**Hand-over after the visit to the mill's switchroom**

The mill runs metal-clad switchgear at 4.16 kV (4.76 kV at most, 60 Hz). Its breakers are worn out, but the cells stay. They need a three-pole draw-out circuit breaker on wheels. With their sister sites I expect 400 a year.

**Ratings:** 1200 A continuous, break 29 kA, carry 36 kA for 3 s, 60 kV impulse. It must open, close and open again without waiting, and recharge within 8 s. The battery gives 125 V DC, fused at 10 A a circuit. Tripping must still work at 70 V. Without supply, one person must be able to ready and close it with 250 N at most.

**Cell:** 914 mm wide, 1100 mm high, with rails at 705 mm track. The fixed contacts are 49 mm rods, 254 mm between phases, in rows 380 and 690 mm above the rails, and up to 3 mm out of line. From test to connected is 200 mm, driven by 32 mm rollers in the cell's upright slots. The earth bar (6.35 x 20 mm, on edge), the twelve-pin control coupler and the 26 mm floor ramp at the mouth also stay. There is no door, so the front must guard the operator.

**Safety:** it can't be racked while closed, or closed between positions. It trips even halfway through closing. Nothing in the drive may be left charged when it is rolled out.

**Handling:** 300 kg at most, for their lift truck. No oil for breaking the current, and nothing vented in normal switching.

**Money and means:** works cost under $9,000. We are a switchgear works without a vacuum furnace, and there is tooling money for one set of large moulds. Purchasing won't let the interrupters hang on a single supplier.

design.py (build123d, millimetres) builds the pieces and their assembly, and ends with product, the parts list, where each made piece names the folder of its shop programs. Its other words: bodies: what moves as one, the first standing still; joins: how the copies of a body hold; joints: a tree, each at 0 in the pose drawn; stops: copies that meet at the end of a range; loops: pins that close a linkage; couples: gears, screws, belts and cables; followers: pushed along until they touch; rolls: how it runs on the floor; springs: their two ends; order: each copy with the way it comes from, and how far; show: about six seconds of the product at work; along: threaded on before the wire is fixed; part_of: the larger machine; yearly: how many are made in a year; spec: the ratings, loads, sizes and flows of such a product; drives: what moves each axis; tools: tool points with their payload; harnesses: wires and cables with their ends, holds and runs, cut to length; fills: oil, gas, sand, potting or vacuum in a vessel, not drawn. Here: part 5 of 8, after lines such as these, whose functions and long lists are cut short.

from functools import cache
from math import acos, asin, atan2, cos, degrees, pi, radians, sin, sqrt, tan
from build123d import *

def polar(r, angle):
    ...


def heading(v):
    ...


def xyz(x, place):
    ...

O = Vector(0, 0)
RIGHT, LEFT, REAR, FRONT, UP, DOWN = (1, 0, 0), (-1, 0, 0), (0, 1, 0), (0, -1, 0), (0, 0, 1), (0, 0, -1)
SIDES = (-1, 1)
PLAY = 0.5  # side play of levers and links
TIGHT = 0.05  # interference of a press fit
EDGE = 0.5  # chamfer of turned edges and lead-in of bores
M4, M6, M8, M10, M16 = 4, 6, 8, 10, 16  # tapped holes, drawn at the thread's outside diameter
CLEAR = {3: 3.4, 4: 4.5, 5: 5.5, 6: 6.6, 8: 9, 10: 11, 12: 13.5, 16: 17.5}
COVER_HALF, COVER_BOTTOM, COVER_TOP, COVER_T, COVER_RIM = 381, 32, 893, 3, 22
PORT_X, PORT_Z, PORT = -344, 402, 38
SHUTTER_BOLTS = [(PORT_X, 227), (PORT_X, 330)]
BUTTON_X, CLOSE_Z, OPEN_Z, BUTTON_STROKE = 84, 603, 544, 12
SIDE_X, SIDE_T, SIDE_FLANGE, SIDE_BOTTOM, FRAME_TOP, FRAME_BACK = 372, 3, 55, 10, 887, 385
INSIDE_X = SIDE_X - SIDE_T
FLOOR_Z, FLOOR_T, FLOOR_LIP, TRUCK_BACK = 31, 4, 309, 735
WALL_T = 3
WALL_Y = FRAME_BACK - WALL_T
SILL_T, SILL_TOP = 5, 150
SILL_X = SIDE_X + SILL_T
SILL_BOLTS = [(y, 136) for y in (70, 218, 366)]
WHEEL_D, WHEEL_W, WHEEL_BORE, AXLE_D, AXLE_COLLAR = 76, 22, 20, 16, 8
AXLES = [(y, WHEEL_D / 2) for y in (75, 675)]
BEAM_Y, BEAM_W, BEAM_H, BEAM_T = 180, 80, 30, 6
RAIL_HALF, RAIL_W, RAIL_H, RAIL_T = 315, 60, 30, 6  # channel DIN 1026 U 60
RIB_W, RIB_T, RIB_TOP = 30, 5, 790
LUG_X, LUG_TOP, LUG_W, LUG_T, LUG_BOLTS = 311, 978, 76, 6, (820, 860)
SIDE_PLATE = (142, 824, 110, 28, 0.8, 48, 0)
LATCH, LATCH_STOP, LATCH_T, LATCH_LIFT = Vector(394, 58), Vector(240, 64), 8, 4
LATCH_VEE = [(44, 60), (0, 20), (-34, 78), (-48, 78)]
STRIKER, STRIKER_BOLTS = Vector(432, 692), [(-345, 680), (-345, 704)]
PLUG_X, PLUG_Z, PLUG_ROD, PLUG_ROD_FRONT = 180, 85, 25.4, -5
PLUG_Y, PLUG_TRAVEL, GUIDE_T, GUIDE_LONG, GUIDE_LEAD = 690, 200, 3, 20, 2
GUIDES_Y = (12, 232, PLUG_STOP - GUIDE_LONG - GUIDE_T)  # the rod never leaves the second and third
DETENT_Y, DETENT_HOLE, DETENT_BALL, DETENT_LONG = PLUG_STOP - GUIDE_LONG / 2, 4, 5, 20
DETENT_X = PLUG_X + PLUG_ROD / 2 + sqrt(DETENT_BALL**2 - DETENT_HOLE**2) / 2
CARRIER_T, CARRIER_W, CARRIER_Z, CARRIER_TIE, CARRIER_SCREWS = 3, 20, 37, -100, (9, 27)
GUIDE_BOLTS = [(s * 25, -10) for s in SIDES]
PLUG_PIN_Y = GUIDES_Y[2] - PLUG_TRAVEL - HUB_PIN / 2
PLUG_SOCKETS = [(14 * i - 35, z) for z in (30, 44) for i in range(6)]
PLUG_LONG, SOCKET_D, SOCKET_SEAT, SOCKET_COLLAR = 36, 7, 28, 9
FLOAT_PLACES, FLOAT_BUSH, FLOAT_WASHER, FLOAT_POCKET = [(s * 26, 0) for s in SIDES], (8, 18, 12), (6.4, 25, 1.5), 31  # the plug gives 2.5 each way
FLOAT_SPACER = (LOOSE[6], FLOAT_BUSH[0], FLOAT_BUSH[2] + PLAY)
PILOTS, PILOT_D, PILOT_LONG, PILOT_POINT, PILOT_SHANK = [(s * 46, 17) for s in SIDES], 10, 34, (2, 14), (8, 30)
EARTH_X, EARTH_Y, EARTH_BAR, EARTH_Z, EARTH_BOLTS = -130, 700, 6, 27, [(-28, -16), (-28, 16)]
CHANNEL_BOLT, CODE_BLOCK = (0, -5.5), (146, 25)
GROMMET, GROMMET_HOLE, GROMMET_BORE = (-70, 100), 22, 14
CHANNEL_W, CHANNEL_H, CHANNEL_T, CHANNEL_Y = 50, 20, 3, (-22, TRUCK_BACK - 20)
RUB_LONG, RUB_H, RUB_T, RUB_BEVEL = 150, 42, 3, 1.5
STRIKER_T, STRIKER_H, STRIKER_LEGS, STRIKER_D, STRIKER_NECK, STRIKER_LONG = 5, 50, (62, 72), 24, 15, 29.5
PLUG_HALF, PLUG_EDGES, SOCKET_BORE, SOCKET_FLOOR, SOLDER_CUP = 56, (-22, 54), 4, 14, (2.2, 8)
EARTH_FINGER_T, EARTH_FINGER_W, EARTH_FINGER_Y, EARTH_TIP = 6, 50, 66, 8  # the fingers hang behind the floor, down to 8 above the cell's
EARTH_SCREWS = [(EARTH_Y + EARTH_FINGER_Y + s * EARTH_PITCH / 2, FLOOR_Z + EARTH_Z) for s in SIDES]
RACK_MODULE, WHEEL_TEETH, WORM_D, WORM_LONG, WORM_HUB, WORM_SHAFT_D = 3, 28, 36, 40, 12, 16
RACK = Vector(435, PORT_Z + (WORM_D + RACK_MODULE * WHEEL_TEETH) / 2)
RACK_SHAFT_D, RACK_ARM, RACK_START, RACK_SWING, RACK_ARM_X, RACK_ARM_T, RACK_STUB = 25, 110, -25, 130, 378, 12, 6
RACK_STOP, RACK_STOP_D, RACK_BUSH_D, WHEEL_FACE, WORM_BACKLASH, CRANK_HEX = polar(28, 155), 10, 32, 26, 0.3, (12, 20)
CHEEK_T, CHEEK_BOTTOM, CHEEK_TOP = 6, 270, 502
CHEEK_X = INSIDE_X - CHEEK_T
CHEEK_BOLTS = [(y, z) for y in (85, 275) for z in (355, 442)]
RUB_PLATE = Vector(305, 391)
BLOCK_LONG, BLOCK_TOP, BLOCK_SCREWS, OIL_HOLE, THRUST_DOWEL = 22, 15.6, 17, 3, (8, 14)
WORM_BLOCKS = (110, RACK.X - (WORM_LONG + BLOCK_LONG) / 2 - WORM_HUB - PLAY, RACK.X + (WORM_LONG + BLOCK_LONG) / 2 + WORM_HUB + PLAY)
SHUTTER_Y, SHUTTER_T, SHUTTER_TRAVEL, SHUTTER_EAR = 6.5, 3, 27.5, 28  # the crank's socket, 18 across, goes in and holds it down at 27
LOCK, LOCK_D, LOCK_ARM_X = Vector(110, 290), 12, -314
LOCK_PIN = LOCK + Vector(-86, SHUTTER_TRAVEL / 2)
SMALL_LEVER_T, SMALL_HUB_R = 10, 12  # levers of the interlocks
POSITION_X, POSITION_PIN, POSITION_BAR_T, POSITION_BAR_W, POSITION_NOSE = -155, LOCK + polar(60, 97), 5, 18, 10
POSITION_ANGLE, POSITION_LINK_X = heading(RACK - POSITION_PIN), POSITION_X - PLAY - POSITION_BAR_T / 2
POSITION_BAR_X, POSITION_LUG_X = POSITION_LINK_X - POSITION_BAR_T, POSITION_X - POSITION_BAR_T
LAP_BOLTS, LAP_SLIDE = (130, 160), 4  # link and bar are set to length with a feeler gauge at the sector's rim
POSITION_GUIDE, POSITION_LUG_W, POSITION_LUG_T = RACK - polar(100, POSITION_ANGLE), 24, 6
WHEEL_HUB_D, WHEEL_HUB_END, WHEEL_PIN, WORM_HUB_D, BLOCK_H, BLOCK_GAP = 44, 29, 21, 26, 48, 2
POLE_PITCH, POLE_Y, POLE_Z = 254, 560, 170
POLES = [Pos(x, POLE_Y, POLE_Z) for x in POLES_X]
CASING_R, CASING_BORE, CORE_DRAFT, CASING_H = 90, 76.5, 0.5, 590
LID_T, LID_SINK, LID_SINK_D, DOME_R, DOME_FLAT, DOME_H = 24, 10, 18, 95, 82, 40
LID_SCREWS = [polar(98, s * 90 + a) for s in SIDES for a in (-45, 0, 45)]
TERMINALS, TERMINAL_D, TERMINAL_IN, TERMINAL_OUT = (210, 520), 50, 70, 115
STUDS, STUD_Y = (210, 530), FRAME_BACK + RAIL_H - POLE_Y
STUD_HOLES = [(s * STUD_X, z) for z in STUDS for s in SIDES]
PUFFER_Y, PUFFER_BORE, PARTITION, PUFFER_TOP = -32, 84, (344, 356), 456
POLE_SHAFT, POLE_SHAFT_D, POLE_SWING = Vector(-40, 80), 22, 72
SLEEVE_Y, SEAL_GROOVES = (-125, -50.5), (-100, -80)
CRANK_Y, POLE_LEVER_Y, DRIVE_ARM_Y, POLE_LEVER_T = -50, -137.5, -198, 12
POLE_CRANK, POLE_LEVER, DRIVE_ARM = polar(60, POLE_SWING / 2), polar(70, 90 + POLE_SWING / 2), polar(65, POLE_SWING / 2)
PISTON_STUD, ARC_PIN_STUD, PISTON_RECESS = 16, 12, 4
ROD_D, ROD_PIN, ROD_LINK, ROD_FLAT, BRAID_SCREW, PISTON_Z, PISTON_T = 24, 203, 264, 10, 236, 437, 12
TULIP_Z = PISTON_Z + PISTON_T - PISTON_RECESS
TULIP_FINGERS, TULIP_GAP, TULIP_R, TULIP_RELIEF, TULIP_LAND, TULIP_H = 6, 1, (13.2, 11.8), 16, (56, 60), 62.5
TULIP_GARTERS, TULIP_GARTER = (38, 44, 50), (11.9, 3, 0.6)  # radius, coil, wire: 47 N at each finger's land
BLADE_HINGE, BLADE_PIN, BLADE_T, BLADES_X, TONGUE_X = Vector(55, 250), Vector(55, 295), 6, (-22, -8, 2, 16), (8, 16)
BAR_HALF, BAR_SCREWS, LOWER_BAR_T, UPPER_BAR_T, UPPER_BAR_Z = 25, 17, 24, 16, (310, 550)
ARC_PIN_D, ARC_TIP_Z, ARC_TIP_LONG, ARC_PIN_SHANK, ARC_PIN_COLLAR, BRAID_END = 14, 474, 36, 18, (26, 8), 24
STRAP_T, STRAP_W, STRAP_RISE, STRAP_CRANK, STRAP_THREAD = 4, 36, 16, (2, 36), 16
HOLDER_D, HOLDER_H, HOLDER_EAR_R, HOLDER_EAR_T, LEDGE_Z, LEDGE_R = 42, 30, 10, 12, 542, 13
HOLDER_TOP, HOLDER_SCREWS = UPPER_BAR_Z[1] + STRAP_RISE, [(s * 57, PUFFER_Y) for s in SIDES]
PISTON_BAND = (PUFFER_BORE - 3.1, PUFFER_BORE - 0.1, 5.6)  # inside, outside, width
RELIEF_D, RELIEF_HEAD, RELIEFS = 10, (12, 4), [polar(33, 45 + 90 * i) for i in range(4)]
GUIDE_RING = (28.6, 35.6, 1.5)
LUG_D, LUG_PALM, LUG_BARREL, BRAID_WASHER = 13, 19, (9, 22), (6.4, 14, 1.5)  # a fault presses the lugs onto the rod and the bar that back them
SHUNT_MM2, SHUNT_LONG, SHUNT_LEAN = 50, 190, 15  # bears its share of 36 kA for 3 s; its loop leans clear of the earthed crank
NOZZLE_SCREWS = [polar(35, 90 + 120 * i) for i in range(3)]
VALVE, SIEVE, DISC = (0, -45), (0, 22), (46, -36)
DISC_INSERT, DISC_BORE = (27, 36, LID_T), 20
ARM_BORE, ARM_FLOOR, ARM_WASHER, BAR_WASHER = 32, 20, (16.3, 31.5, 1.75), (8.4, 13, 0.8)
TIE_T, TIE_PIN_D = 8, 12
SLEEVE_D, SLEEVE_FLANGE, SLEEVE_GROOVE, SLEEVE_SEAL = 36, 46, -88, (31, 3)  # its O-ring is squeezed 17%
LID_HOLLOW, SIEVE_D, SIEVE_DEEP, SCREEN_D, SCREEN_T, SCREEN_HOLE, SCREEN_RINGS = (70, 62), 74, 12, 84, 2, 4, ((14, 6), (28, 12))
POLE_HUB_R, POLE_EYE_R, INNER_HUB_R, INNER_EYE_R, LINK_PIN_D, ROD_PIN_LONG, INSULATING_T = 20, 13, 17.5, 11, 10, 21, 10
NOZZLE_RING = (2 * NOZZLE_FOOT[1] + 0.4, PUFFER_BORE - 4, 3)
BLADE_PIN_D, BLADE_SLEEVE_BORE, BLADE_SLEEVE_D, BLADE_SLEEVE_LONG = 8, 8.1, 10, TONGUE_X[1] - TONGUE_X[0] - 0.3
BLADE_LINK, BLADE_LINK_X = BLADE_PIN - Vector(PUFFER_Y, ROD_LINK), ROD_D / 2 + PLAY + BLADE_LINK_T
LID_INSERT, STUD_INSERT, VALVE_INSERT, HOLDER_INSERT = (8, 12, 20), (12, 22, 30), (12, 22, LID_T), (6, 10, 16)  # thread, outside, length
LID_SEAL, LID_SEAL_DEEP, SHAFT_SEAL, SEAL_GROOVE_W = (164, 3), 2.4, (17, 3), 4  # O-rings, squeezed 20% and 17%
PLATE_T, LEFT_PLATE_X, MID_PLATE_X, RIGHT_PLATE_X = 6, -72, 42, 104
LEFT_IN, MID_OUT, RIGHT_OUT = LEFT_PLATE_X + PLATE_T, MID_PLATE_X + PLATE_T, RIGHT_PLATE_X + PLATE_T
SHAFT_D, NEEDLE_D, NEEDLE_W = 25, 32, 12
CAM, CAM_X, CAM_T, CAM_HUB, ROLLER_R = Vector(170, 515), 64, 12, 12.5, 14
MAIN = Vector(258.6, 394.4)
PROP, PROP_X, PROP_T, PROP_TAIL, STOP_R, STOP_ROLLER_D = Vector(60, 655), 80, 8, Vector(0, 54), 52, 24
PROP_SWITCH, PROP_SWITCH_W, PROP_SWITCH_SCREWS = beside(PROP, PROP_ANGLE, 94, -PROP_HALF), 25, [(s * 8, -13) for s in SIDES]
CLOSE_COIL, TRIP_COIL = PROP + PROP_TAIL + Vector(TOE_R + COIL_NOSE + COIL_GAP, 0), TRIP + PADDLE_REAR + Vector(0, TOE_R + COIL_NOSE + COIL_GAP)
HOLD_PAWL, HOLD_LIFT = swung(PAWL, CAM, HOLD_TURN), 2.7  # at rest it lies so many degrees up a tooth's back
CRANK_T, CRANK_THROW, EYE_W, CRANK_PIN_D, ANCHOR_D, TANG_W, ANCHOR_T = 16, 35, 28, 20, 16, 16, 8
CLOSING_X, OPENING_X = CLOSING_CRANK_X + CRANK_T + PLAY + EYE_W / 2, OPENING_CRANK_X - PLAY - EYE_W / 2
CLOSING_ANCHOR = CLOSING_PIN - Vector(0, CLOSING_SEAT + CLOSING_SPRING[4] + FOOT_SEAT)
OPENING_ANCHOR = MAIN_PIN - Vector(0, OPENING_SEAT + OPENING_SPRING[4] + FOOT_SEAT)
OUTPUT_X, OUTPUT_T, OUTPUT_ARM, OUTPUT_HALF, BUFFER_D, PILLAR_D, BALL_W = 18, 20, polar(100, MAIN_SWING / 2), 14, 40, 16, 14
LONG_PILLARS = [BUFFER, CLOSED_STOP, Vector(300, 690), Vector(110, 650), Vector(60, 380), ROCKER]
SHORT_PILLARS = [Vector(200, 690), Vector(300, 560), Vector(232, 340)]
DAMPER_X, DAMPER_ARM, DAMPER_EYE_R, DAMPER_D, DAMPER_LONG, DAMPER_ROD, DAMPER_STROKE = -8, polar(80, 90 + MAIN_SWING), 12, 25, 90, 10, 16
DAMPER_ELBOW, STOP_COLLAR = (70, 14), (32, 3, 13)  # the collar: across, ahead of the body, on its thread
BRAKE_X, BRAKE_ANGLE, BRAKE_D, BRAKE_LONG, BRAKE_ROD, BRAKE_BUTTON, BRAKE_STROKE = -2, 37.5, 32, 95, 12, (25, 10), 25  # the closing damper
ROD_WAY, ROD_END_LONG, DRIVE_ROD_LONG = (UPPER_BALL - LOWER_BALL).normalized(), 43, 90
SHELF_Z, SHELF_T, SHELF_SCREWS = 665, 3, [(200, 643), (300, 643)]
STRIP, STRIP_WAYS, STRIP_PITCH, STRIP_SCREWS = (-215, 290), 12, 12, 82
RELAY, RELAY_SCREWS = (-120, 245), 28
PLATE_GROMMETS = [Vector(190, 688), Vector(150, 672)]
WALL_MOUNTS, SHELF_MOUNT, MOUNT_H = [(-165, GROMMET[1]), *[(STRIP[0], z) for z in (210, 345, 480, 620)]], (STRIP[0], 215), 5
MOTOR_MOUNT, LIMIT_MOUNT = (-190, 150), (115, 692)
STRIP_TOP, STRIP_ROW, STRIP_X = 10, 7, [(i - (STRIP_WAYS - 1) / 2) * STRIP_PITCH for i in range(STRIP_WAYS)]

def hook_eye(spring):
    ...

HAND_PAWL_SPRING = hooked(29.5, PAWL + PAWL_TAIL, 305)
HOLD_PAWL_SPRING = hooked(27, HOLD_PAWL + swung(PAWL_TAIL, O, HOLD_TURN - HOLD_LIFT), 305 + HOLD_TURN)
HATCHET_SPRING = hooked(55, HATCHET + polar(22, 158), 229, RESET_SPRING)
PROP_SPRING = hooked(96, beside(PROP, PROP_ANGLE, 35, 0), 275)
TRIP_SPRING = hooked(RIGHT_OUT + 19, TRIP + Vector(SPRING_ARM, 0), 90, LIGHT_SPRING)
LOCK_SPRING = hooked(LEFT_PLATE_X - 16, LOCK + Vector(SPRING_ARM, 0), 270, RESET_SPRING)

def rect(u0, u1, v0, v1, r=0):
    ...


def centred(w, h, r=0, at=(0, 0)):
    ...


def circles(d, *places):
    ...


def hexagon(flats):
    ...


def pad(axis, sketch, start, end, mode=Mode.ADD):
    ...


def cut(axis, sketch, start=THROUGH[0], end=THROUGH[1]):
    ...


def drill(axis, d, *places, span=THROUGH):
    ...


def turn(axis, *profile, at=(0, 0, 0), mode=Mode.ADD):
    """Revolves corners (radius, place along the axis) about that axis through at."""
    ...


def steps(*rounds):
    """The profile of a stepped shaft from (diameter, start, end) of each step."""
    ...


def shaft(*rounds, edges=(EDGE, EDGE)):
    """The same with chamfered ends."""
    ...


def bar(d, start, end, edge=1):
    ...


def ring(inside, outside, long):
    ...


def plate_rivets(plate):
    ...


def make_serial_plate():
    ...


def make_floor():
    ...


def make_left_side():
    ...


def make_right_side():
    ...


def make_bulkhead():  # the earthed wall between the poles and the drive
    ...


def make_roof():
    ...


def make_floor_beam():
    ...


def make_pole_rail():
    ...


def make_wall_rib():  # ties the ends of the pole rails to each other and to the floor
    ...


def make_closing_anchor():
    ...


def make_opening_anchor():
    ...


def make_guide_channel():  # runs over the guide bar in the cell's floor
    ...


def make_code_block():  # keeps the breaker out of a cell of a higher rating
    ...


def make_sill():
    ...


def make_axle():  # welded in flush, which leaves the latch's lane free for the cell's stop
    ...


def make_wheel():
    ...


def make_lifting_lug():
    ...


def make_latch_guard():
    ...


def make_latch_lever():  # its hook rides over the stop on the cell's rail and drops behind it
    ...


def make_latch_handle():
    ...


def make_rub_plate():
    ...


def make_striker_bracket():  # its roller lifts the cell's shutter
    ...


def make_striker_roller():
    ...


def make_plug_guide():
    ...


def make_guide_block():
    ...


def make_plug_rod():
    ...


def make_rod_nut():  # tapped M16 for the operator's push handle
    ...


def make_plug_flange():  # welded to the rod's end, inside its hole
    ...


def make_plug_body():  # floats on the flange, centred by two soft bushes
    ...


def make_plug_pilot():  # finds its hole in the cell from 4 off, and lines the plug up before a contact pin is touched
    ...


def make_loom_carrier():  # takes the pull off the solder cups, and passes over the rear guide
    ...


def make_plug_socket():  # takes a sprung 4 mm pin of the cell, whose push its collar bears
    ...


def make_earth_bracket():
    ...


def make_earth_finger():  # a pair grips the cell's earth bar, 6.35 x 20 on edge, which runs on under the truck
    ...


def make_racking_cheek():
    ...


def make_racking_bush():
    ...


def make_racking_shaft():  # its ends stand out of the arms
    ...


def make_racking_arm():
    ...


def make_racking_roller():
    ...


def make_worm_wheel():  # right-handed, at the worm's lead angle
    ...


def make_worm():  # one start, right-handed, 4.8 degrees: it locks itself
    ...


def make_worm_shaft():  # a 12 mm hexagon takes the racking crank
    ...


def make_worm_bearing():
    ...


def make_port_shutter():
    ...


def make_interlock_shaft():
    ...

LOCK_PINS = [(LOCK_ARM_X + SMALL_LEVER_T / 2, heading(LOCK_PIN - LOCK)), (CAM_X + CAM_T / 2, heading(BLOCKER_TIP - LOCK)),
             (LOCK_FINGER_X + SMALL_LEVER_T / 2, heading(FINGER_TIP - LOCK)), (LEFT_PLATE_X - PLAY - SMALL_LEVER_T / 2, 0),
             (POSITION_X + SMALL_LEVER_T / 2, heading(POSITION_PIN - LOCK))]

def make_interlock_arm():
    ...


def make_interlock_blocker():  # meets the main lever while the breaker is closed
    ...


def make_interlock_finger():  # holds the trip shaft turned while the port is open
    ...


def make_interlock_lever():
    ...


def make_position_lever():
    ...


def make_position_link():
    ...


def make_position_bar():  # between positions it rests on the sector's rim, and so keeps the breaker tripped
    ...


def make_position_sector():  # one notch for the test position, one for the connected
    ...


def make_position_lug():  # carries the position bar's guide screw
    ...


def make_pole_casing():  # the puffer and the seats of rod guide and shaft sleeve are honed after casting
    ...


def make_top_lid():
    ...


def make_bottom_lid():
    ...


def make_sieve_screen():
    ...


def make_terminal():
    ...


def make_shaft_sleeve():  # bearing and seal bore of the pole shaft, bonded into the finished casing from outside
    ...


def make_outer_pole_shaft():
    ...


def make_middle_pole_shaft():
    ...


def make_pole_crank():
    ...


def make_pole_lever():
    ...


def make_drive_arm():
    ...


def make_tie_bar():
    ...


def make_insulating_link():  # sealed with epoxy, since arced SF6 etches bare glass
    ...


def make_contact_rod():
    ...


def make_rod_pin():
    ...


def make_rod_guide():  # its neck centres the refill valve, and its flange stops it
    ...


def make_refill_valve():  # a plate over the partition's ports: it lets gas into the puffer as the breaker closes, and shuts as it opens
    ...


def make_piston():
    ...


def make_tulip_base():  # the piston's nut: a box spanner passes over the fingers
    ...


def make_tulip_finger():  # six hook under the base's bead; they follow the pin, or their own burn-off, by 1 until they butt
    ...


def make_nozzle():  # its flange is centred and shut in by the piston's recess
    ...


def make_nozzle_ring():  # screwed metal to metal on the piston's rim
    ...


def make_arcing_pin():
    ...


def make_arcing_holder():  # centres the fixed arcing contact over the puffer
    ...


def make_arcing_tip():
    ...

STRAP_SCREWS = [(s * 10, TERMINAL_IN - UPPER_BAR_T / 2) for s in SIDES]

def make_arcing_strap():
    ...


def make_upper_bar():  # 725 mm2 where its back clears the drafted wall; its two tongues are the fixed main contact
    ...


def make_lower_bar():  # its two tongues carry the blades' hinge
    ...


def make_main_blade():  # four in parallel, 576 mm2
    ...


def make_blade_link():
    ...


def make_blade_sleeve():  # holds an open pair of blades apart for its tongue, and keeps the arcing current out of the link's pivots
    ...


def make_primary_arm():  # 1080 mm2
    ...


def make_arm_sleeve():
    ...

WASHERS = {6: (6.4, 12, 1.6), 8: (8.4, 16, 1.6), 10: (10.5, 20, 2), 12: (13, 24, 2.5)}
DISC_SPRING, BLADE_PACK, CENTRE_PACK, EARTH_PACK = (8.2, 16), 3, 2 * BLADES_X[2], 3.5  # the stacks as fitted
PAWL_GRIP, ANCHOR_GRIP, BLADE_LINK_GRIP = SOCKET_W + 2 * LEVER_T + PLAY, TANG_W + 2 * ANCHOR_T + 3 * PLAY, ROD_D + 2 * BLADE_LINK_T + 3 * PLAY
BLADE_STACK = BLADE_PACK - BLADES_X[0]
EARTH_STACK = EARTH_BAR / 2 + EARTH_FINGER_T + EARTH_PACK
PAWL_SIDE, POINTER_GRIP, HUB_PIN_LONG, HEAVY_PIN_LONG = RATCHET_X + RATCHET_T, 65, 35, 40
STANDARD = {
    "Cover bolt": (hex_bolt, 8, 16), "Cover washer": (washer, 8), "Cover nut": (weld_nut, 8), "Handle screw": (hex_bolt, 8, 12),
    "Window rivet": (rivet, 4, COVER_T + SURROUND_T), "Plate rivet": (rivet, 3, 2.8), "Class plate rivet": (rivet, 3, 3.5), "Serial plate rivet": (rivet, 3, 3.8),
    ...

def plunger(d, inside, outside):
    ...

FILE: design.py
def terminal_strip():
    half = STRIP_WAYS * STRIP_PITCH / 2
    with BuildPart() as part:
        pad("z", centred(2 * STRIP_SCREWS + 12, 28, 2), 0, 3)
        pad("z", centred(2 * half, 28), 0, STRIP_TOP)
        clamps = [(x, s * STRIP_ROW) for x in STRIP_X for s in SIDES]
        pad("z", circles(4, *clamps), STRIP_TOP, STRIP_TOP + 1)
        pad("z", circles(7.5, *clamps), STRIP_TOP + 1, STRIP_TOP + 3.5)
        for i in range(STRIP_WAYS + 1):
            pad("z", centred(1.5, 28, at=(i * STRIP_PITCH - half, 0)), 0, 17)
        drill("z", CLEAR[4], (-STRIP_SCREWS, 0), (STRIP_SCREWS, 0))
    return part.part


def relay():
    with BuildPart() as part:
        pad("z", centred(2 * RELAY_SCREWS + 12, 20, 4), 0, 3)
        pad("z", centred(42, 36, 2), 0, 50)
        drill("z", CLEAR[4], (-RELAY_SCREWS, 0), (RELAY_SCREWS, 0))
    return part.part


def detent():
    """Its ball's middle is the origin."""
    with BuildPart() as part:
        turn("z", *bar(M8, -1, DETENT_LONG - 1, EDGE))
        drill("z", DETENT_BALL + 0.1, span=(-1, DETENT_BALL))
        cut("z", hexagon(4), DETENT_LONG - 5, DETENT_LONG)
    return part.part


def detent_ball():
    with BuildPart() as part:
        Sphere(DETENT_BALL / 2)
    return part.part


def prop_switch():
    """Its plunger, pressed in, ends at z = 0."""
    with BuildPart() as part:
        pad("x", rect(-14, 14, -19, -3, 2), -PROP_SWITCH_W, 0)
        drill("z", 4.2, (BUTTON_X - RIGHT_PLATE_X, 0), span=(-10, 0))
        drill("x", M4, *PROP_SWITCH_SCREWS, span=(-8, 0))
    return part.part


def shock_absorber(d, long, rod):
    with BuildPart() as part:
        turn("z", *bar(d, -long, 0))
        drill("z", rod + 0.1, span=(-50, 0))
    return part.part


def closing_damper_rod():
    """Its button's face is z = 0."""
    button, high = BRAKE_BUTTON
    with BuildPart() as part:
        turn("z", *shaft((BRAKE_ROD, -high - 48, -high), (button, -high, 0)))
    return part.part


def stop_collar():
    outside, ahead, long = STOP_COLLAR
    with BuildPart() as part:
        turn("z", *bar(outside, -long, ahead, EDGE))
        drill("z", DAMPER_D, span=(-long, PLAY))
        drill("z", DAMPER_ROD + PLAY)
    return part.part


def shock_absorber_nut(d):
    with BuildPart() as part:
        pad("z", hexagon({25: 32, 32: 38}[d]), 0, 8)
        drill("z", d)
    return part.part


def rod_end():
    with BuildPart() as part:
        pad("x", circles(28), -5.25, 5.25)
        turn("z", (0, 11), (4.5, 11), (7.5, 18), (7.5, ROD_END_LONG), (0, ROD_END_LONG))
        Sphere(9.55, mode=Mode.SUBTRACT)
        drill("z", M10, span=(ROD_END_LONG - 20, ROD_END_LONG))
    return part.part


def rod_end_ball():
    with BuildPart() as part:
        Sphere(9.5)
        Box(20, 20, BALL_W, mode=Mode.INTERSECT)
        drill("z", 10.05)
    return part.part


def braid_end():
    with BuildPart() as part:
        pad("z", rect(-LUG_PALM / 2, LUG_PALM / 2, -LUG_BARREL[0] - 1, 8, 2), 0, 3)
        pad("y", circles(LUG_D, (0, LUG_D / 2 + 0.2)), *[-y for y in LUG_BARREL])
        drill("z", CLEAR[6])
    return part.part


def split_ring(inside, outside, long):
    with BuildPart() as part:
        add(ring(inside, outside, long))
        cut("z", rect(0, outside, -1, 1))
    return part.part


def garter_spring(radius, coil_d, wire, fingers):
    """The room that its wire fills; the ends are hooked together at the gap."""
    with BuildPart() as part:
        with BuildSketch(Plane.XZ.rotated((0, 0, 180 / fingers + 1))):
            with Locations((radius, 0)):
                Circle(coil_d / 2)
                Circle(coil_d / 2 - wire, mode=Mode.SUBTRACT)
        revolve(axis=Axis.Z, revolution_arc=358)
    return part.part


def relief_valve():
    with BuildPart() as part:
        turn("z", *steps((RELIEF_D, -16, 0), (RELIEF_HEAD[0], 0, RELIEF_HEAD[1])))
        drill("z", 7, span=(0, RELIEF_HEAD[1]))
        drill("z", 8, span=(-16, -3))
    return part.part


def bursting_disc():
    with BuildPart() as part:
        pad("z", circles(DISC_INSERT[0]), -14, 0)
        pad("z", hexagon(32), 0, 10)
        drill("z", DISC_BORE, span=(-14, 0))
        drill("z", DISC_BORE, span=(1, 10))
    return part.part


def o_ring(bore, cord):
    with BuildPart() as part:
        Torus((bore + cord) / 2, cord / 2)
    return part.part


def fill_valve():
    with BuildPart() as part:
        turn("z", *steps((12, -12, 0), (14, 0, 22)))
        pad("z", hexagon(17), 0, 7)
        drill("z", 4, span=(-12, 12))
    return part.part


def grommet(sheet):
    with BuildPart() as part:
        turn("z", *steps((GROMMET_HOLE + 6, -3, 0), (GROMMET_HOLE, 0, sheet), (GROMMET_HOLE + 2, sheet, sheet + 2)))
        drill("z", GROMMET_BORE)
    return part.part


def tie_mount():
    with BuildPart() as part:
        pad("z", centred(25, 25, 2), 0, 1.5)
        pad("z", centred(10, 10), 0, MOUNT_H)
        cut("x", rect(-2.5, 2.5, 1.5, 3.5))
        cut("y", rect(-2.5, 2.5, 1.5, 3.5))
    return part.part


# ---------------------------------------------------------------- placing
def on(point, way):
    """Sets a part's z along the way."""
    return Plane(point, x_dir=REAR if abs(Vector(way).X) > 0.9 else Vector(REAR).cross(Vector(way)) if abs(Vector(way).Z) > 0.9 else RIGHT, z_dir=way).location


def side(x, place, way=RIGHT):
    return on(xyz(x, place), way)


def front(y, place, way=FRONT):
    x, z = tuple(place)[:2]
    return on((x, y, z), way)


def top(z, place, way=UP):
    return on((*tuple(place)[:2], z), way)


def lay(x, place, angle=0):
    """A lever on an axis along x."""
    return Pos(*xyz(x, place)) * Rot(angle, 0, 0)


def across(x, place, angle, long):
    return lay(x, place, angle) * Pos(0, 0, -long / 2)


def post(spring, end, way=RIGHT):
    """The post in a return spring's first or second hook."""
    return side(spring[0], spring[end], way)


def hung(spring, *hooks):
    return [lay(x, a, heading(b - a) - 90) * Pos(0, 0, -hook_eye(spring)) * Rot(0, 0, 90) for x, a, b in hooks]


def on_pole_shaft(y, reach):
    return Pos(POLE_SHAFT.X, y, POLE_SHAFT.Y) * Rot(0, -heading(reach), 0)


def in_poles(piece, *places):
    return [pole * place * piece for pole in POLES for place in places or [Pos()]]


def on_arms(piece, *places):
    return in_poles(piece, *[front(TERMINAL_OUT, (0, z), REAR) * place for z in TERMINALS for place in places or [Pos()]])


def each(piece, places):
    return [place * piece for place in places]


@cache
def built(kind, *sizes):
    return kind(*sizes)


def stock(name):
    return built(*STANDARD[name])


HOOKED_SPRINGS = [("Return spring-1", HAND_PAWL_SPRING, "hand pawl", "charging lever"), ("Return spring-2", HOLD_PAWL_SPRING, "holding pawl", "truck"),
                  ("Return spring-3", PROP_SPRING, "closing prop", "truck"), ("Trip spring-1", TRIP_SPRING, "trip shaft", "truck"),
                  ("Reset spring-1", HATCHET_SPRING, "hatchet", "truck"), ("Reset spring-2", LOCK_SPRING, "interlock", "truck")]
BEARING_PLACES = [side(x + (PLATE_T - NEEDLE_W) / 2, p) for x in (LEFT_PLATE_X, MID_PLATE_X, RIGHT_PLATE_X) for p in (CAM, MAIN)]
POST_PLACES = [side(MID_PLATE_X, HOLD_PAWL, LEFT), side(RIGHT_PLATE_X, PROP, LEFT)]
PILLAR_ENDS = [side(x, p, way) for x, way, pillars in ((MID_OUT, RIGHT, LONG_PILLARS), (LEFT_PLATE_X, LEFT, LONG_PILLARS), (MID_PLATE_X, LEFT, SHORT_PILLARS), (RIGHT_OUT, RIGHT, SHORT_PILLARS))
               for p in pillars]
STRUTS = [(CLOSING_X, CLOSING_ANCHOR, 1), (OPENING_X, OPENING_ANCHOR, -1)]
AXLE_PLACES = [side(s * SIDE_X, p, (-s, 0, 0)) for s in SIDES for p in AXLES]
PLUG_MOUNTS = [front(PLUG_Y, (PLUG_X + x, PLUG_Z + z), REAR) for x, z in FLOAT_PLACES]
LAP_PLACES = [POSITION_PIN + polar(along, POSITION_ANGLE) for along in LAP_BOLTS]
OUTPUT_PLACE = lay(OUTPUT_X, MAIN, heading(OUTPUT_ARM))
BUTTONS = [(BUTTON_X, CLOSE_Z), (BUTTON_X, OPEN_Z)]
COILS = [Plane(xyz(BUTTON_X, p), x_dir=RIGHT, z_dir=way).location for p, way in ((CLOSE_COIL, FRONT), (TRIP_COIL, DOWN))]
RACK_ROLLER = RACK + polar(RACK_ARM, RACK_START)
LOCK_LEVERS = [lay(x - SMALL_LEVER_T / 2, LOCK, angle) for x, angle in LOCK_PINS]
TIE_PIN = POLE_SHAFT + POLE_LEVER
LID_SEATS = [top(z, p, way) for z, way in ((LID_SINK - LID_T, DOWN), (CASING_H + LID_T - LID_SINK, UP)) for p in LID_SCREWS]
STUD_PLACES = [front(STUD_Y, p) for p in STUD_HOLES]
LEDGE_PLACES = [top(LEDGE_Z, p) for p in HOLDER_SCREWS]
INSERT_PLACES = [top(z, p, way) for z, way in ((0, DOWN), (CASING_H, UP)) for p in LID_SCREWS]

BRAID_ENDS = [front(PUFFER_Y + ROD_FLAT, (0, BRAID_SCREW), REAR) * Rot(0, 0, 180 + SHUNT_LEAN), front(TERMINAL_IN - LOWER_BAR_T, (0, TERMINALS[0]))]

if __name__ == "__main__":
    assembly = Compound(children=[
        Pos(0, 0, FLOOR_Z) * make_floor(),  # Floor-1
        Pos(-SIDE_X, 0, 0) * make_left_side(),  # Left side-1
        Pos(SIDE_X, 0, 0) * make_right_side(),  # Right side-1
        Pos(0, WALL_Y, 0) * make_bulkhead(),  # Bulkhead-1
        Pos(0, 0, FRAME_TOP) * make_roof(),  # Roof-1
        Pos(0, BEAM_Y, FLOOR_Z) * make_floor_beam(),  # Floor beam-1
        *each(make_pole_rail(), [front(FRAME_BACK, (0, POLE_Z + z), REAR) for z in STUDS]),  # Pole rail
        *each(make_wall_rib(), [Pos(s * (RAIL_HALF - RIB_T / 2), WALL_Y - RIB_W / 2, FLOOR_Z) for s in SIDES]),  # Wall rib
        *each(make_closing_anchor(), [lay(CLOSING_X + x, CLOSING_ANCHOR) for x in (-TANG_W / 2 - PLAY - ANCHOR_T, TANG_W / 2 + PLAY)]),  # Closing anchor
        *each(make_opening_anchor(), [lay(OPENING_X + x, OPENING_ANCHOR) for x in (-TANG_W / 2 - PLAY - ANCHOR_T, TANG_W / 2 + PLAY)]),  # Opening anchor
        Pos(0, 0, FLOOR_Z - FLOOR_T) * make_guide_channel(),  # Guide channel-1
        top(FLOOR_Z - FLOOR_T - CHANNEL_T, CHANNEL_BOLT, DOWN) * stock("Channel bolt"),  # Channel bolt-1
        top(FLOOR_Z, CHANNEL_BOLT) * stock("Channel nut"),  # Channel nut-1
        top(FLOOR_Z - FLOOR_T, CODE_BLOCK) * make_code_block(),  # Code block-1
        *each(make_sill(), [Pos(s * (SIDE_X + SILL_T / 2), 0, 0) for s in SIDES]),  # Sill
        *each(stock("Sill bolt"), [side(s * SILL_X, p, (s, 0, 0)) for s in SIDES for p in SILL_BOLTS]),  # Sill bolt
        *each(stock("Sill nut"), [side(s * INSIDE_X, p, (-s, 0, 0)) for s in SIDES for p in SILL_BOLTS]),  # Sill nut
        *each(make_axle(), AXLE_PLACES),  # Axle
        *each(Pos(0, 0, AXLE_COLLAR + PLAY) * make_wheel(), AXLE_PLACES),  # Wheel
        *each(Pos(0, 0, AXLE_COLLAR + PLAY) * ring(AXLE_D, WHEEL_BORE + TIGHT, WHEEL_W), AXLE_PLACES),  # Wheel bush
        *each(Pos(0, 0, AXLE_COLLAR + WHEEL_W + 2 * PLAY) * stock("Axle clip"), AXLE_PLACES),  # Axle clip
        *each(make_lifting_lug(), [Pos(s * LUG_X, FRAME_BACK, LUG_TOP) for s in SIDES]),  # Lifting lug
        *each(stock("Lug bolt"), [front(WALL_Y, (s * LUG_X, z)) for s in SIDES for z in LUG_BOLTS]),  # Lug bolt
        *each(stock("Lug nut"), [front(FRAME_BACK + LUG_T, (s * LUG_X, z), REAR) for s in SIDES for z in LUG_BOLTS]),  # Lug nut
        Pos(-SILL_X, 0, 0) * make_latch_guard(),  # Latch guard-1
        lay(-SILL_X - PLAY, LATCH) * make_latch_lever(),  # Latch lever-1
        lay(-SIDE_X - 1, LATCH_VEE[1]) * make_latch_handle(),  # Latch handle-1
        side(-SILL_X, LATCH, LEFT) * stock("Latch pivot"),  # Latch pivot-1
        side(-SIDE_X, LATCH) * stock("Latch nut"),  # Latch nut-1
        side(-SIDE_X, LATCH_STOP, LEFT) * stock("Latch stop pin"),  # Latch stop pin-1
        lay(-SIDE_X, SIDE_PLATE) * Rot(0, 0, -90) * make_serial_plate(),  # Serial plate-1
        *each(stock("Serial plate rivet"), [side(-SIDE_X - SIDE_PLATE[4], p, LEFT) for p in plate_rivets(SIDE_PLATE)]),  # Serial plate rivet
        Pos(-SILL_X, FRAME_BACK, STRIKER.Y) * make_striker_bracket(),  # Striker bracket-1
        *each(stock("Striker bolt"), [front(WALL_Y, p) for p in STRIKER_BOLTS]),  # Striker bolt
        side(-SILL_X - PLAY / 2, STRIKER, LEFT) * make_striker_roller(),  # Striker roller-1
        side(-SILL_X, STRIKER, LEFT) * stock("Striker pivot"),  # Striker pivot-1
        *each(stock("Striker nut"), [*[front(FRAME_BACK + STRIKER_T, p, REAR) for p in STRIKER_BOLTS], side(STRIKER_T - SILL_X, STRIKER)]),  # Striker nut
        *each(make_plug_guide(), [Pos(PLUG_X, y, PLUG_Z) for y in GUIDES_Y]),  # Plug guide
        *each(make_guide_block(), [Pos(PLUG_X, y + GUIDE_T, PLUG_Z) for y in GUIDES_Y]),  # Guide block
        *each(stock("Guide washer"), [front(y, (PLUG_X + x, PLUG_Z + z)) for y in GUIDES_Y for x, z in GUIDE_BOLTS]),  # Guide washer
        *each(stock("Guide bolt"), [front(y - WASHERS[6][2], (PLUG_X + x, PLUG_Z + z)) for y in GUIDES_Y for x, z in GUIDE_BOLTS]),  # Guide bolt
        Pos(PLUG_X, 0, PLUG_Z) * make_plug_rod(),  # Plug rod-1
        front(PLUG_ROD_FRONT, (PLUG_X, PLUG_Z), REAR) * make_rod_nut(),  # Rod nut-1
        Pos(PLUG_X, PLUG_Y, PLUG_Z) * make_plug_body(),  # Plug body-1
        *each(make_plug_socket(), [front(PLUG_Y, (PLUG_X + x, PLUG_Z + z), REAR) for x, z in PLUG_SOCKETS]),  # Plug socket
        *each(make_plug_pilot(), [front(PLUG_Y + PLUG_LONG, (PLUG_X + x, PLUG_Z + z), REAR) for x, z in PILOTS]),  # Plug pilot
        Pos(PLUG_X, PLUG_Y, PLUG_Z) * make_plug_flange(),  # Plug flange-1
        *each(ring(*FLOAT_BUSH), PLUG_MOUNTS),  # Float bush
        *each(stock("Float spacer"), PLUG_MOUNTS),  # Float spacer
        *each(Pos(0, 0, FLOAT_SPACER[2]) * ring(*FLOAT_WASHER), PLUG_MOUNTS),  # Float washer
        *each(Pos(0, 0, FLOAT_SPACER[2] + FLOAT_WASHER[2]) * stock("Float screw"), PLUG_MOUNTS),  # Float screw
        top(PLUG_Z - 20, (PLUG_X, PLUG_PIN_Y)) * stock("Plug pin"),  # Plug pin-1
        Pos(PLUG_X - PLUG_HALF, PLUG_Y, PLUG_Z + CARRIER_Z) * make_loom_carrier(),  # Loom carrier-1
        *each(stock("Carrier screw"), [side(PLUG_X - PLUG_HALF - CARRIER_T, (PLUG_Y + y, PLUG_Z + CARRIER_Z), LEFT) for y in CARRIER_SCREWS]),  # Carrier screw
        side(DETENT_X, (DETENT_Y, PLUG_Z)) * detent(),  # Plug detent-1
        side(DETENT_X, (DETENT_Y, PLUG_Z)) * detent_ball(),  # Plug detent ball-1
        Pos(EARTH_X, EARTH_Y, FLOOR_Z) * make_earth_bracket(),  # Earth bracket-1
        *each(make_earth_finger(), [Pos(EARTH_X + s * EARTH_BAR / 2, EARTH_Y + EARTH_FINGER_Y, FLOOR_Z + EARTH_Z) * Rot(0, 0, 90 - 90 * s) for s in SIDES]),  # Earth finger
        *each(ring(*DISC_SPRING, EARTH_PACK), [side(EARTH_X + s * EARTH_STACK, p, (-s, 0, 0)) for s in SIDES for p in EARTH_SCREWS]),  # Earth disc spring
        *each(stock("Earth screw"), [side(EARTH_X - EARTH_STACK, p) for p in EARTH_SCREWS]),  # Earth screw
        *each(stock("Earth lock nut"), [side(EARTH_X - EARTH_STACK, p, LEFT) for p in EARTH_SCREWS]),  # Earth lock nut
        *each(stock("Earth bolt"), [top(FLOOR_Z - FLOOR_T, (EARTH_X + x, EARTH_Y + y), DOWN) for x, y in EARTH_BOLTS]),  # Earth bolt
        *each(stock("Earth nut"), [top(FLOOR_Z + EARTH_BAR, (EARTH_X + x, EARTH_Y + y)) for x, y in EARTH_BOLTS]),  # Earth nut
        front(WALL_Y, GROMMET, REAR) * grommet(WALL_T),  # Grommet-1
        *each(grommet(PLATE_T), [side(LEFT_PLATE_X, PLATE_GROMMETS[0]), side(MID_PLATE_X, PLATE_GROMMETS[1])]),  # Plate grommet
        *each(tie_mount(), [*[front(WALL_Y, p) for p in WALL_MOUNTS], top(SHELF_Z, SHELF_MOUNT), top(SHELF_Z - SHELF_T, MOTOR_MOUNT, DOWN), side(LEFT_IN, LIMIT_MOUNT)]),  # Tie mount

        *each(make_racking_cheek(), [lay(s * (CHEEK_X + CHEEK_T / 2), RACK) for s in SIDES]),  # Racking cheek
        *each(stock("Cheek bolt"), [side(s * SIDE_X, p, (s, 0, 0)) for s in SIDES for p in CHEEK_BOLTS]),  # Cheek bolt
        *each(make_rub_plate(), [lay(s * (SIDE_X + RUB_T / 2), RUB_PLATE) * Rot(0, 0, 90 - 90 * s) for s in SIDES]),  # Rub plate
        *each(stock("Rub plate bolt"), [side(s * (SIDE_X + RUB_T), RUB_PLATE, (s, 0, 0)) for s in SIDES]),  # Rub plate bolt
        *each(stock("Cheek nut"), [side(s * CHEEK_X, p, (-s, 0, 0)) for s in SIDES for p in (*CHEEK_BOLTS, RUB_PLATE)]),  # Cheek nut
        *each(make_racking_bush(), [side(s * INSIDE_X, RACK, (s, 0, 0)) for s in SIDES]),  # Racking bush
        lay(0, RACK, RACK_START) * make_racking_shaft(),  # Racking shaft-1
        lay(PORT_X, RACK, RACK_START) * make_worm_wheel(),  # Worm wheel-1
        *each(make_racking_arm(), [lay(x, RACK, RACK_START) for x in (-RACK_ARM_X - RACK_ARM_T, RACK_ARM_X)]),  # Racking arm
        *each(stock("Racking pin"), [across(s * (RACK_ARM_X + RACK_ARM_T / 2), RACK, RACK_START, 80) for s in SIDES]),  # Racking pin
        across(PORT_X + WHEEL_PIN, RACK, RACK_START, HEAVY_PIN_LONG) * stock("Worm wheel pin"),  # Worm wheel pin-1
        side(-RACK_ARM_X - RACK_ARM_T, RACK + RACK_STOP) * stock("Racking stop pin"),  # Racking stop pin-1
        *each(make_racking_roller(), [side(s * (RACK_ARM_X + RACK_ARM_T + PLAY / 2), RACK_ROLLER, (s, 0, 0)) for s in SIDES]),  # Racking roller
        *each(stock("Racking roller pivot"), [side(s * (RACK_ARM_X + RACK_ARM_T), RACK_ROLLER, (s, 0, 0)) for s in SIDES]),  # Racking roller pivot
        *each(make_worm_bearing(), [Pos(PORT_X, y, PORT_Z) for y in WORM_BLOCKS]),  # Worm bearing
        *each(stock("Thrust dowel"), [side(-INSIDE_X, (y, PORT_Z)) for y in WORM_BLOCKS[1:]]),  # Thrust dowel
        *each(stock("Worm bearing screw"), [side(PORT_X + BLOCK_TOP, (y, PORT_Z + s * BLOCK_SCREWS)) for y in WORM_BLOCKS for s in SIDES]),  # Worm bearing screw
        Pos(PORT_X, RACK.X, PORT_Z) * make_worm_shaft(),  # Worm shaft-1
        Plane((PORT_X, RACK.X, PORT_Z), x_dir=UP, z_dir=REAR).location * make_worm(),  # Worm-1
        across(PORT_X, (RACK.X + (WORM_LONG + WORM_HUB) / 2, PORT_Z), 0, 24) * stock("Worm pin"),  # Worm pin-1
        Pos(PORT_X, SHUTTER_Y, PORT_Z) * make_port_shutter(),  # Port shutter-1
        *each(stock("Shutter bolt"), [front(COVER_T, p) for p in SHUTTER_BOLTS]),  # Shutter bolt
        *each(stock("Shutter spacer"), [front(SHUTTER_Y - PLAY, p, REAR) for p in SHUTTER_BOLTS]),  # Shutter spacer
        *each(stock("Shutter washer"), [front(SHUTTER_Y + SHUTTER_T + PLAY, p, REAR) for p in SHUTTER_BOLTS]),  # Shutter washer
        *each(stock("Shutter nut"), [front(SHUTTER_Y + SHUTTER_T + PLAY + WASHERS[8][2], p, REAR) for p in SHUTTER_BOLTS]),  # Shutter nut
        lay(0, LOCK) * make_interlock_shaft(),  # Interlock shaft-1
        LOCK_LEVERS[0] * make_interlock_arm(),  # Interlock arm-1
        LOCK_LEVERS[1] * make_interlock_blocker(),  # Interlock blocker-1
        LOCK_LEVERS[2] * make_interlock_finger(),  # Interlock finger-1
        LOCK_LEVERS[3] * make_interlock_lever(),  # Interlock lever-1
        *each(stock("Interlock pin"), [across(x, LOCK, angle, 22) for x, angle in LOCK_PINS]),  # Interlock pin
        side(LOCK_ARM_X - 10, LOCK_PIN) * stock("Interlock dowel"),  # Interlock dowel-1
        LOCK_LEVERS[4] * make_position_lever(),  # Position lever-1
        lay(POSITION_BAR_X, POSITION_PIN, POSITION_ANGLE) * make_position_bar(),  # Position bar-1
        lay(POSITION_LINK_X, POSITION_PIN, POSITION_ANGLE) * make_position_link(),  # Position link-1
        *each(stock("Lap bolt"), [side(POSITION_BAR_X - POSITION_BAR_T / 2, p, LEFT) for p in LAP_PLACES]),  # Lap bolt
        *each(stock("Lap washer"), [side(POSITION_X - PLAY, p) for p in LAP_PLACES]),  # Lap washer
        *each(stock("Lap nut"), [side(POSITION_X - PLAY + WASHERS[6][2], p) for p in LAP_PLACES]),  # Lap nut
        lay(POSITION_LUG_X, POSITION_GUIDE) * make_position_lug(),  # Position lug-1
        *each(stock("Position bar screw"), [side(POSITION_X, POSITION_PIN, LEFT), side(POSITION_LUG_X, POSITION_GUIDE, LEFT)]),  # Position bar screw
        lay(POSITION_BAR_X, RACK, POSITION_ANGLE + 180) * make_position_sector(),  # Position sector-1
        across(POSITION_BAR_X, RACK, POSITION_ANGLE + 90, 40) * stock("Sector pin"),  # Sector pin-1

        *in_poles(make_pole_casing()),  # Pole casing
        *in_poles(make_terminal(), *[Pos(0, 0, z) for z in TERMINALS]),  # Terminal
        *in_poles(make_shaft_sleeve(), on_pole_shaft(0, Vector(RIGHT))),  # Shaft sleeve
        *in_poles(o_ring(*SLEEVE_SEAL), front(SLEEVE_GROOVE, POLE_SHAFT)),  # Sleeve seal
        *in_poles(stock("Stud insert"), *STUD_PLACES),  # Stud insert
        *in_poles(stock("Lid insert"), *INSERT_PLACES),  # Lid insert
        *in_poles(stock("Holder insert"), *LEDGE_PLACES),  # Holder insert
        *in_poles(stock("Pole washer"), *[front(STUD_Y - RAIL_T, p) for p in STUD_HOLES]),  # Pole washer
        *in_poles(stock("Pole bolt"), *[front(STUD_Y - RAIL_T - WASHERS[12][2], p) for p in STUD_HOLES]),  # Pole bolt
        *in_poles(make_bottom_lid(), top(0, O, DOWN)),  # Bottom lid
        *in_poles(make_top_lid(), top(CASING_H, O)),  # Top lid
        *in_poles(o_ring(*LID_SEAL), top(-LID_SEAL_DEEP / 2, O), top(CASING_H + LID_SEAL_DEEP / 2, O)),  # Lid seal
        *in_poles(stock("Lid washer"), *LID_SEATS),  # Lid washer
        *in_poles(Pos(0, 0, WASHERS[8][2]) * stock("Lid screw"), *LID_SEATS),  # Lid screw
        *in_poles(ring(*VALVE_INSERT), top(0, VALVE, DOWN)),  # Valve insert
        *in_poles(fill_valve(), top(-LID_T, VALVE, DOWN)),  # Fill valve
        *in_poles(ring(*DISC_INSERT), top(0, O, DOWN) * Pos(*DISC)),  # Disc insert
        *in_poles(bursting_disc(), top(-LID_T, O, DOWN) * Pos(*DISC)),  # Bursting disc
        *in_poles(plunger(SIEVE_D - 0.4, 0, SIEVE_DEEP - SCREEN_T), top(-SIEVE_DEEP, SIEVE)),  # Molecular sieve
        *in_poles(make_sieve_screen(), top(-SCREEN_T, SIEVE)),  # Sieve screen
        *each(on_pole_shaft(0, POLE_CRANK) * make_outer_pole_shaft(), POLES[::2]),  # Outer pole shaft
        POLES[1] * on_pole_shaft(0, POLE_CRANK) * make_middle_pole_shaft(),  # Middle pole shaft-1
        *in_poles(o_ring(*SHAFT_SEAL), *[front(y, POLE_SHAFT) for y in SEAL_GROOVES]),  # Shaft seal
        *in_poles(make_pole_crank(), on_pole_shaft(CRANK_Y, POLE_CRANK)),  # Pole crank
        *in_poles(stock("Pole crank pin"), on_pole_shaft(CRANK_Y + POLE_LEVER_T / 2, POLE_CRANK) * Pos(0, 0, -16)),  # Pole crank pin
        *in_poles(stock("Pole crank pivot"), front(CRANK_Y + POLE_LEVER_T, POLE_SHAFT + POLE_CRANK, REAR)),  # Pole crank pivot
        *in_poles(make_pole_lever(), on_pole_shaft(POLE_LEVER_Y, POLE_LEVER)),  # Pole lever
        *in_poles(stock("Pole lever pin"), on_pole_shaft(POLE_LEVER_Y + POLE_LEVER_T / 2, POLE_LEVER) * Pos(0, 0, -20)),  # Pole lever pin
        POLES[1] * Pos(TIE_PIN.X, POLE_LEVER_Y - PLAY, TIE_PIN.Y) * make_tie_bar(),  # Tie bar-1
        *in_poles(stock("Tie bar pivot"), front(POLE_LEVER_Y - TIE_T - 2 * PLAY, TIE_PIN, REAR)),  # Tie bar pivot
        *in_poles(stock("Tie bar clip"), front(POLE_LEVER_Y + POLE_LEVER_T, TIE_PIN, REAR)),  # Tie bar clip
        POLES[1] * on_pole_shaft(DRIVE_ARM_Y, DRIVE_ARM) * make_drive_arm(),  # Drive arm-1
        POLES[1] * on_pole_shaft(DRIVE_ARM_Y + POLE_LEVER_T / 2, DRIVE_ARM) * Pos(0, 0, -20) * stock("Drive arm pin"),  # Drive arm pin-1
        *in_poles(make_insulating_link(), Pos((POLE_SHAFT + POLE_CRANK).X, PUFFER_Y - INSULATING_T / 2, (POLE_SHAFT + POLE_CRANK).Y)),  # Insulating link
        *in_poles(make_contact_rod(), Pos(0, PUFFER_Y, ROD_PIN)),  # Contact rod
        *in_poles(make_rod_pin(), front(PUFFER_Y + ROD_FLAT - PLAY, (0, ROD_PIN))),  # Rod pin
        *in_poles(make_rod_guide(), Pos(0, PUFFER_Y, PARTITION[1])),  # Rod guide
        *in_poles(split_ring(*GUIDE_RING), top(PARTITION[0], (0, PUFFER_Y), DOWN)),  # Guide ring
        *in_poles(make_refill_valve(), top(PARTITION[1], (0, PUFFER_Y))),  # Refill valve
        *in_poles(relief_valve(), *[Pos(p.X, PUFFER_Y + p.Y, PARTITION[1]) for p in RELIEFS]),  # Relief valve
        *in_poles(make_piston(), Pos(0, PUFFER_Y, PISTON_Z)),  # Piston
        *in_poles(split_ring(*PISTON_BAND), Pos(0, PUFFER_Y, PISTON_Z + (PISTON_T - PISTON_BAND[2]) / 2)),  # Piston band
        *in_poles(make_tulip_base(), Pos(0, PUFFER_Y, TULIP_Z)),  # Tulip base
        *in_poles(make_tulip_finger(), *[Pos(0, PUFFER_Y, TULIP_Z) * Rot(0, 0, 360 * i / TULIP_FINGERS) for i in range(TULIP_FINGERS)]),  # Tulip finger
        *in_poles(garter_spring(*TULIP_GARTER, TULIP_FINGERS), *[Pos(0, PUFFER_Y, TULIP_Z + z) for z in TULIP_GARTERS]),  # Tulip garter
        *in_poles(make_nozzle(), Pos(0, PUFFER_Y, TULIP_Z)),  # Nozzle
        *in_poles(make_nozzle_ring(), Pos(0, PUFFER_Y, PISTON_Z + PISTON_T)),  # Nozzle ring
        *in_poles(stock("Nozzle screw"), *[Pos(p.X, PUFFER_Y + p.Y, PISTON_Z + PISTON_T + NOZZLE_RING[2]) for p in NOZZLE_SCREWS]),  # Nozzle screw
        *in_poles(make_arcing_pin(), Pos(0, PUFFER_Y, HOLDER_TOP)),  # Arcing pin
        *in_poles(make_arcing_tip(), Pos(0, PUFFER_Y, ARC_TIP_Z)),  # Arcing tip
        *in_poles(make_arcing_strap(), Pos(0, 0, UPPER_BAR_Z[1])),  # Arcing strap
        *in_poles(stock("Arcing pin washer"), Pos(0, PUFFER_Y, HOLDER_TOP + STRAP_T)),  # Arcing pin washer
        *in_poles(stock("Arcing pin nut"), Pos(0, PUFFER_Y, HOLDER_TOP + STRAP_T + WASHERS[ARC_PIN_STUD][2])),  # Arcing pin nut
        *in_poles(make_arcing_holder(), Pos(0, PUFFER_Y, HOLDER_TOP)),  # Arcing holder
        *in_poles(Pos(0, 0, HOLDER_EAR_T) * stock("Holder washer"), *LEDGE_PLACES),  # Holder washer
        *in_poles(Pos(0, 0, HOLDER_EAR_T + WASHERS[6][2]) * stock("Holder screw"), *LEDGE_PLACES),  # Holder screw
        *in_poles(stock("Strap screw"), *[top(UPPER_BAR_Z[1] + STRAP_T, p) for p in STRAP_SCREWS]),  # Strap screw
        *in_poles(make_upper_bar(), Pos(0, TERMINAL_IN, TERMINALS[1])),  # Upper bar
        *in_poles(ring(*BAR_WASHER), *[front(TERMINAL_IN - t, (s * BAR_SCREWS, z)) for t, z in zip((LOWER_BAR_T, UPPER_BAR_T), TERMINALS) for s in SIDES]),  # Bar washer
        *in_poles(stock("Bar screw upper"), *[front(TERMINAL_IN - UPPER_BAR_T - BAR_WASHER[2], (s * BAR_SCREWS, TERMINALS[1])) for s in SIDES]),  # Bar screw upper
        *in_poles(make_lower_bar(), Pos(0, TERMINAL_IN, TERMINALS[0])),  # Lower bar
        *in_poles(stock("Bar screw lower"), *[front(TERMINAL_IN - LOWER_BAR_T - BAR_WASHER[2], (s * BAR_SCREWS, TERMINALS[0])) for s in SIDES]),  # Bar screw lower
        *in_poles(make_main_blade(), *[lay(x, BLADE_HINGE) for x in BLADES_X]),  # Main blade
        *in_poles(ring(*DISC_SPRING, BLADE_PACK), *[side(x, p) for x in (-BLADE_STACK, BLADE_STACK - BLADE_PACK) for p in (BLADE_HINGE, BLADE_PIN)]),  # Blade disc spring
        *in_poles(ring(*DISC_SPRING, CENTRE_PACK), *[side(-CENTRE_PACK / 2, p) for p in (BLADE_HINGE, BLADE_PIN)]),  # Centre disc spring
        *in_poles(stock("Blade spindle"), *[side(-BLADE_STACK, p) for p in (BLADE_HINGE, BLADE_PIN)]),  # Blade spindle

        *in_poles(stock("Blade nut"), *[side(-BLADE_STACK, p, LEFT) for p in (BLADE_HINGE, BLADE_PIN)]),  # Blade nut
        *in_poles(make_blade_link(), lay(0, (PUFFER_Y, ROD_LINK), heading(BLADE_LINK))),  # Blade link
        *in_poles(make_blade_sleeve(), *[side(s * (sum(TONGUE_X) - BLADE_SLEEVE_LONG) / 2, BLADE_PIN, (s, 0, 0)) for s in SIDES]),  # Blade sleeve
        *in_poles(stock("Blade link pin"), side(-BLADE_LINK_X, (PUFFER_Y, ROD_LINK))),  # Blade link pin
        *in_poles(stock("Blade link clip"), side(BLADE_LINK_GRIP - BLADE_LINK_X, (PUFFER_Y, ROD_LINK))),  # Blade link clip
        *in_poles(braid_end(), *BRAID_ENDS),  # Braid end
        *in_poles(Pos(0, 0, 3) * ring(*BRAID_WASHER), *BRAID_ENDS),  # Braid washer
        *in_poles(Pos(0, 0, 3 + BRAID_WASHER[2]) * stock("Braid screw"), *BRAID_ENDS),  # Braid screw
        *on_arms(make_primary_arm()),  # Primary arm
        *on_arms(make_arm_sleeve()),  # Arm sleeve
        *on_arms(ring(*ARM_WASHER), Pos(0, 0, ARM_FLOOR)),  # Arm washer
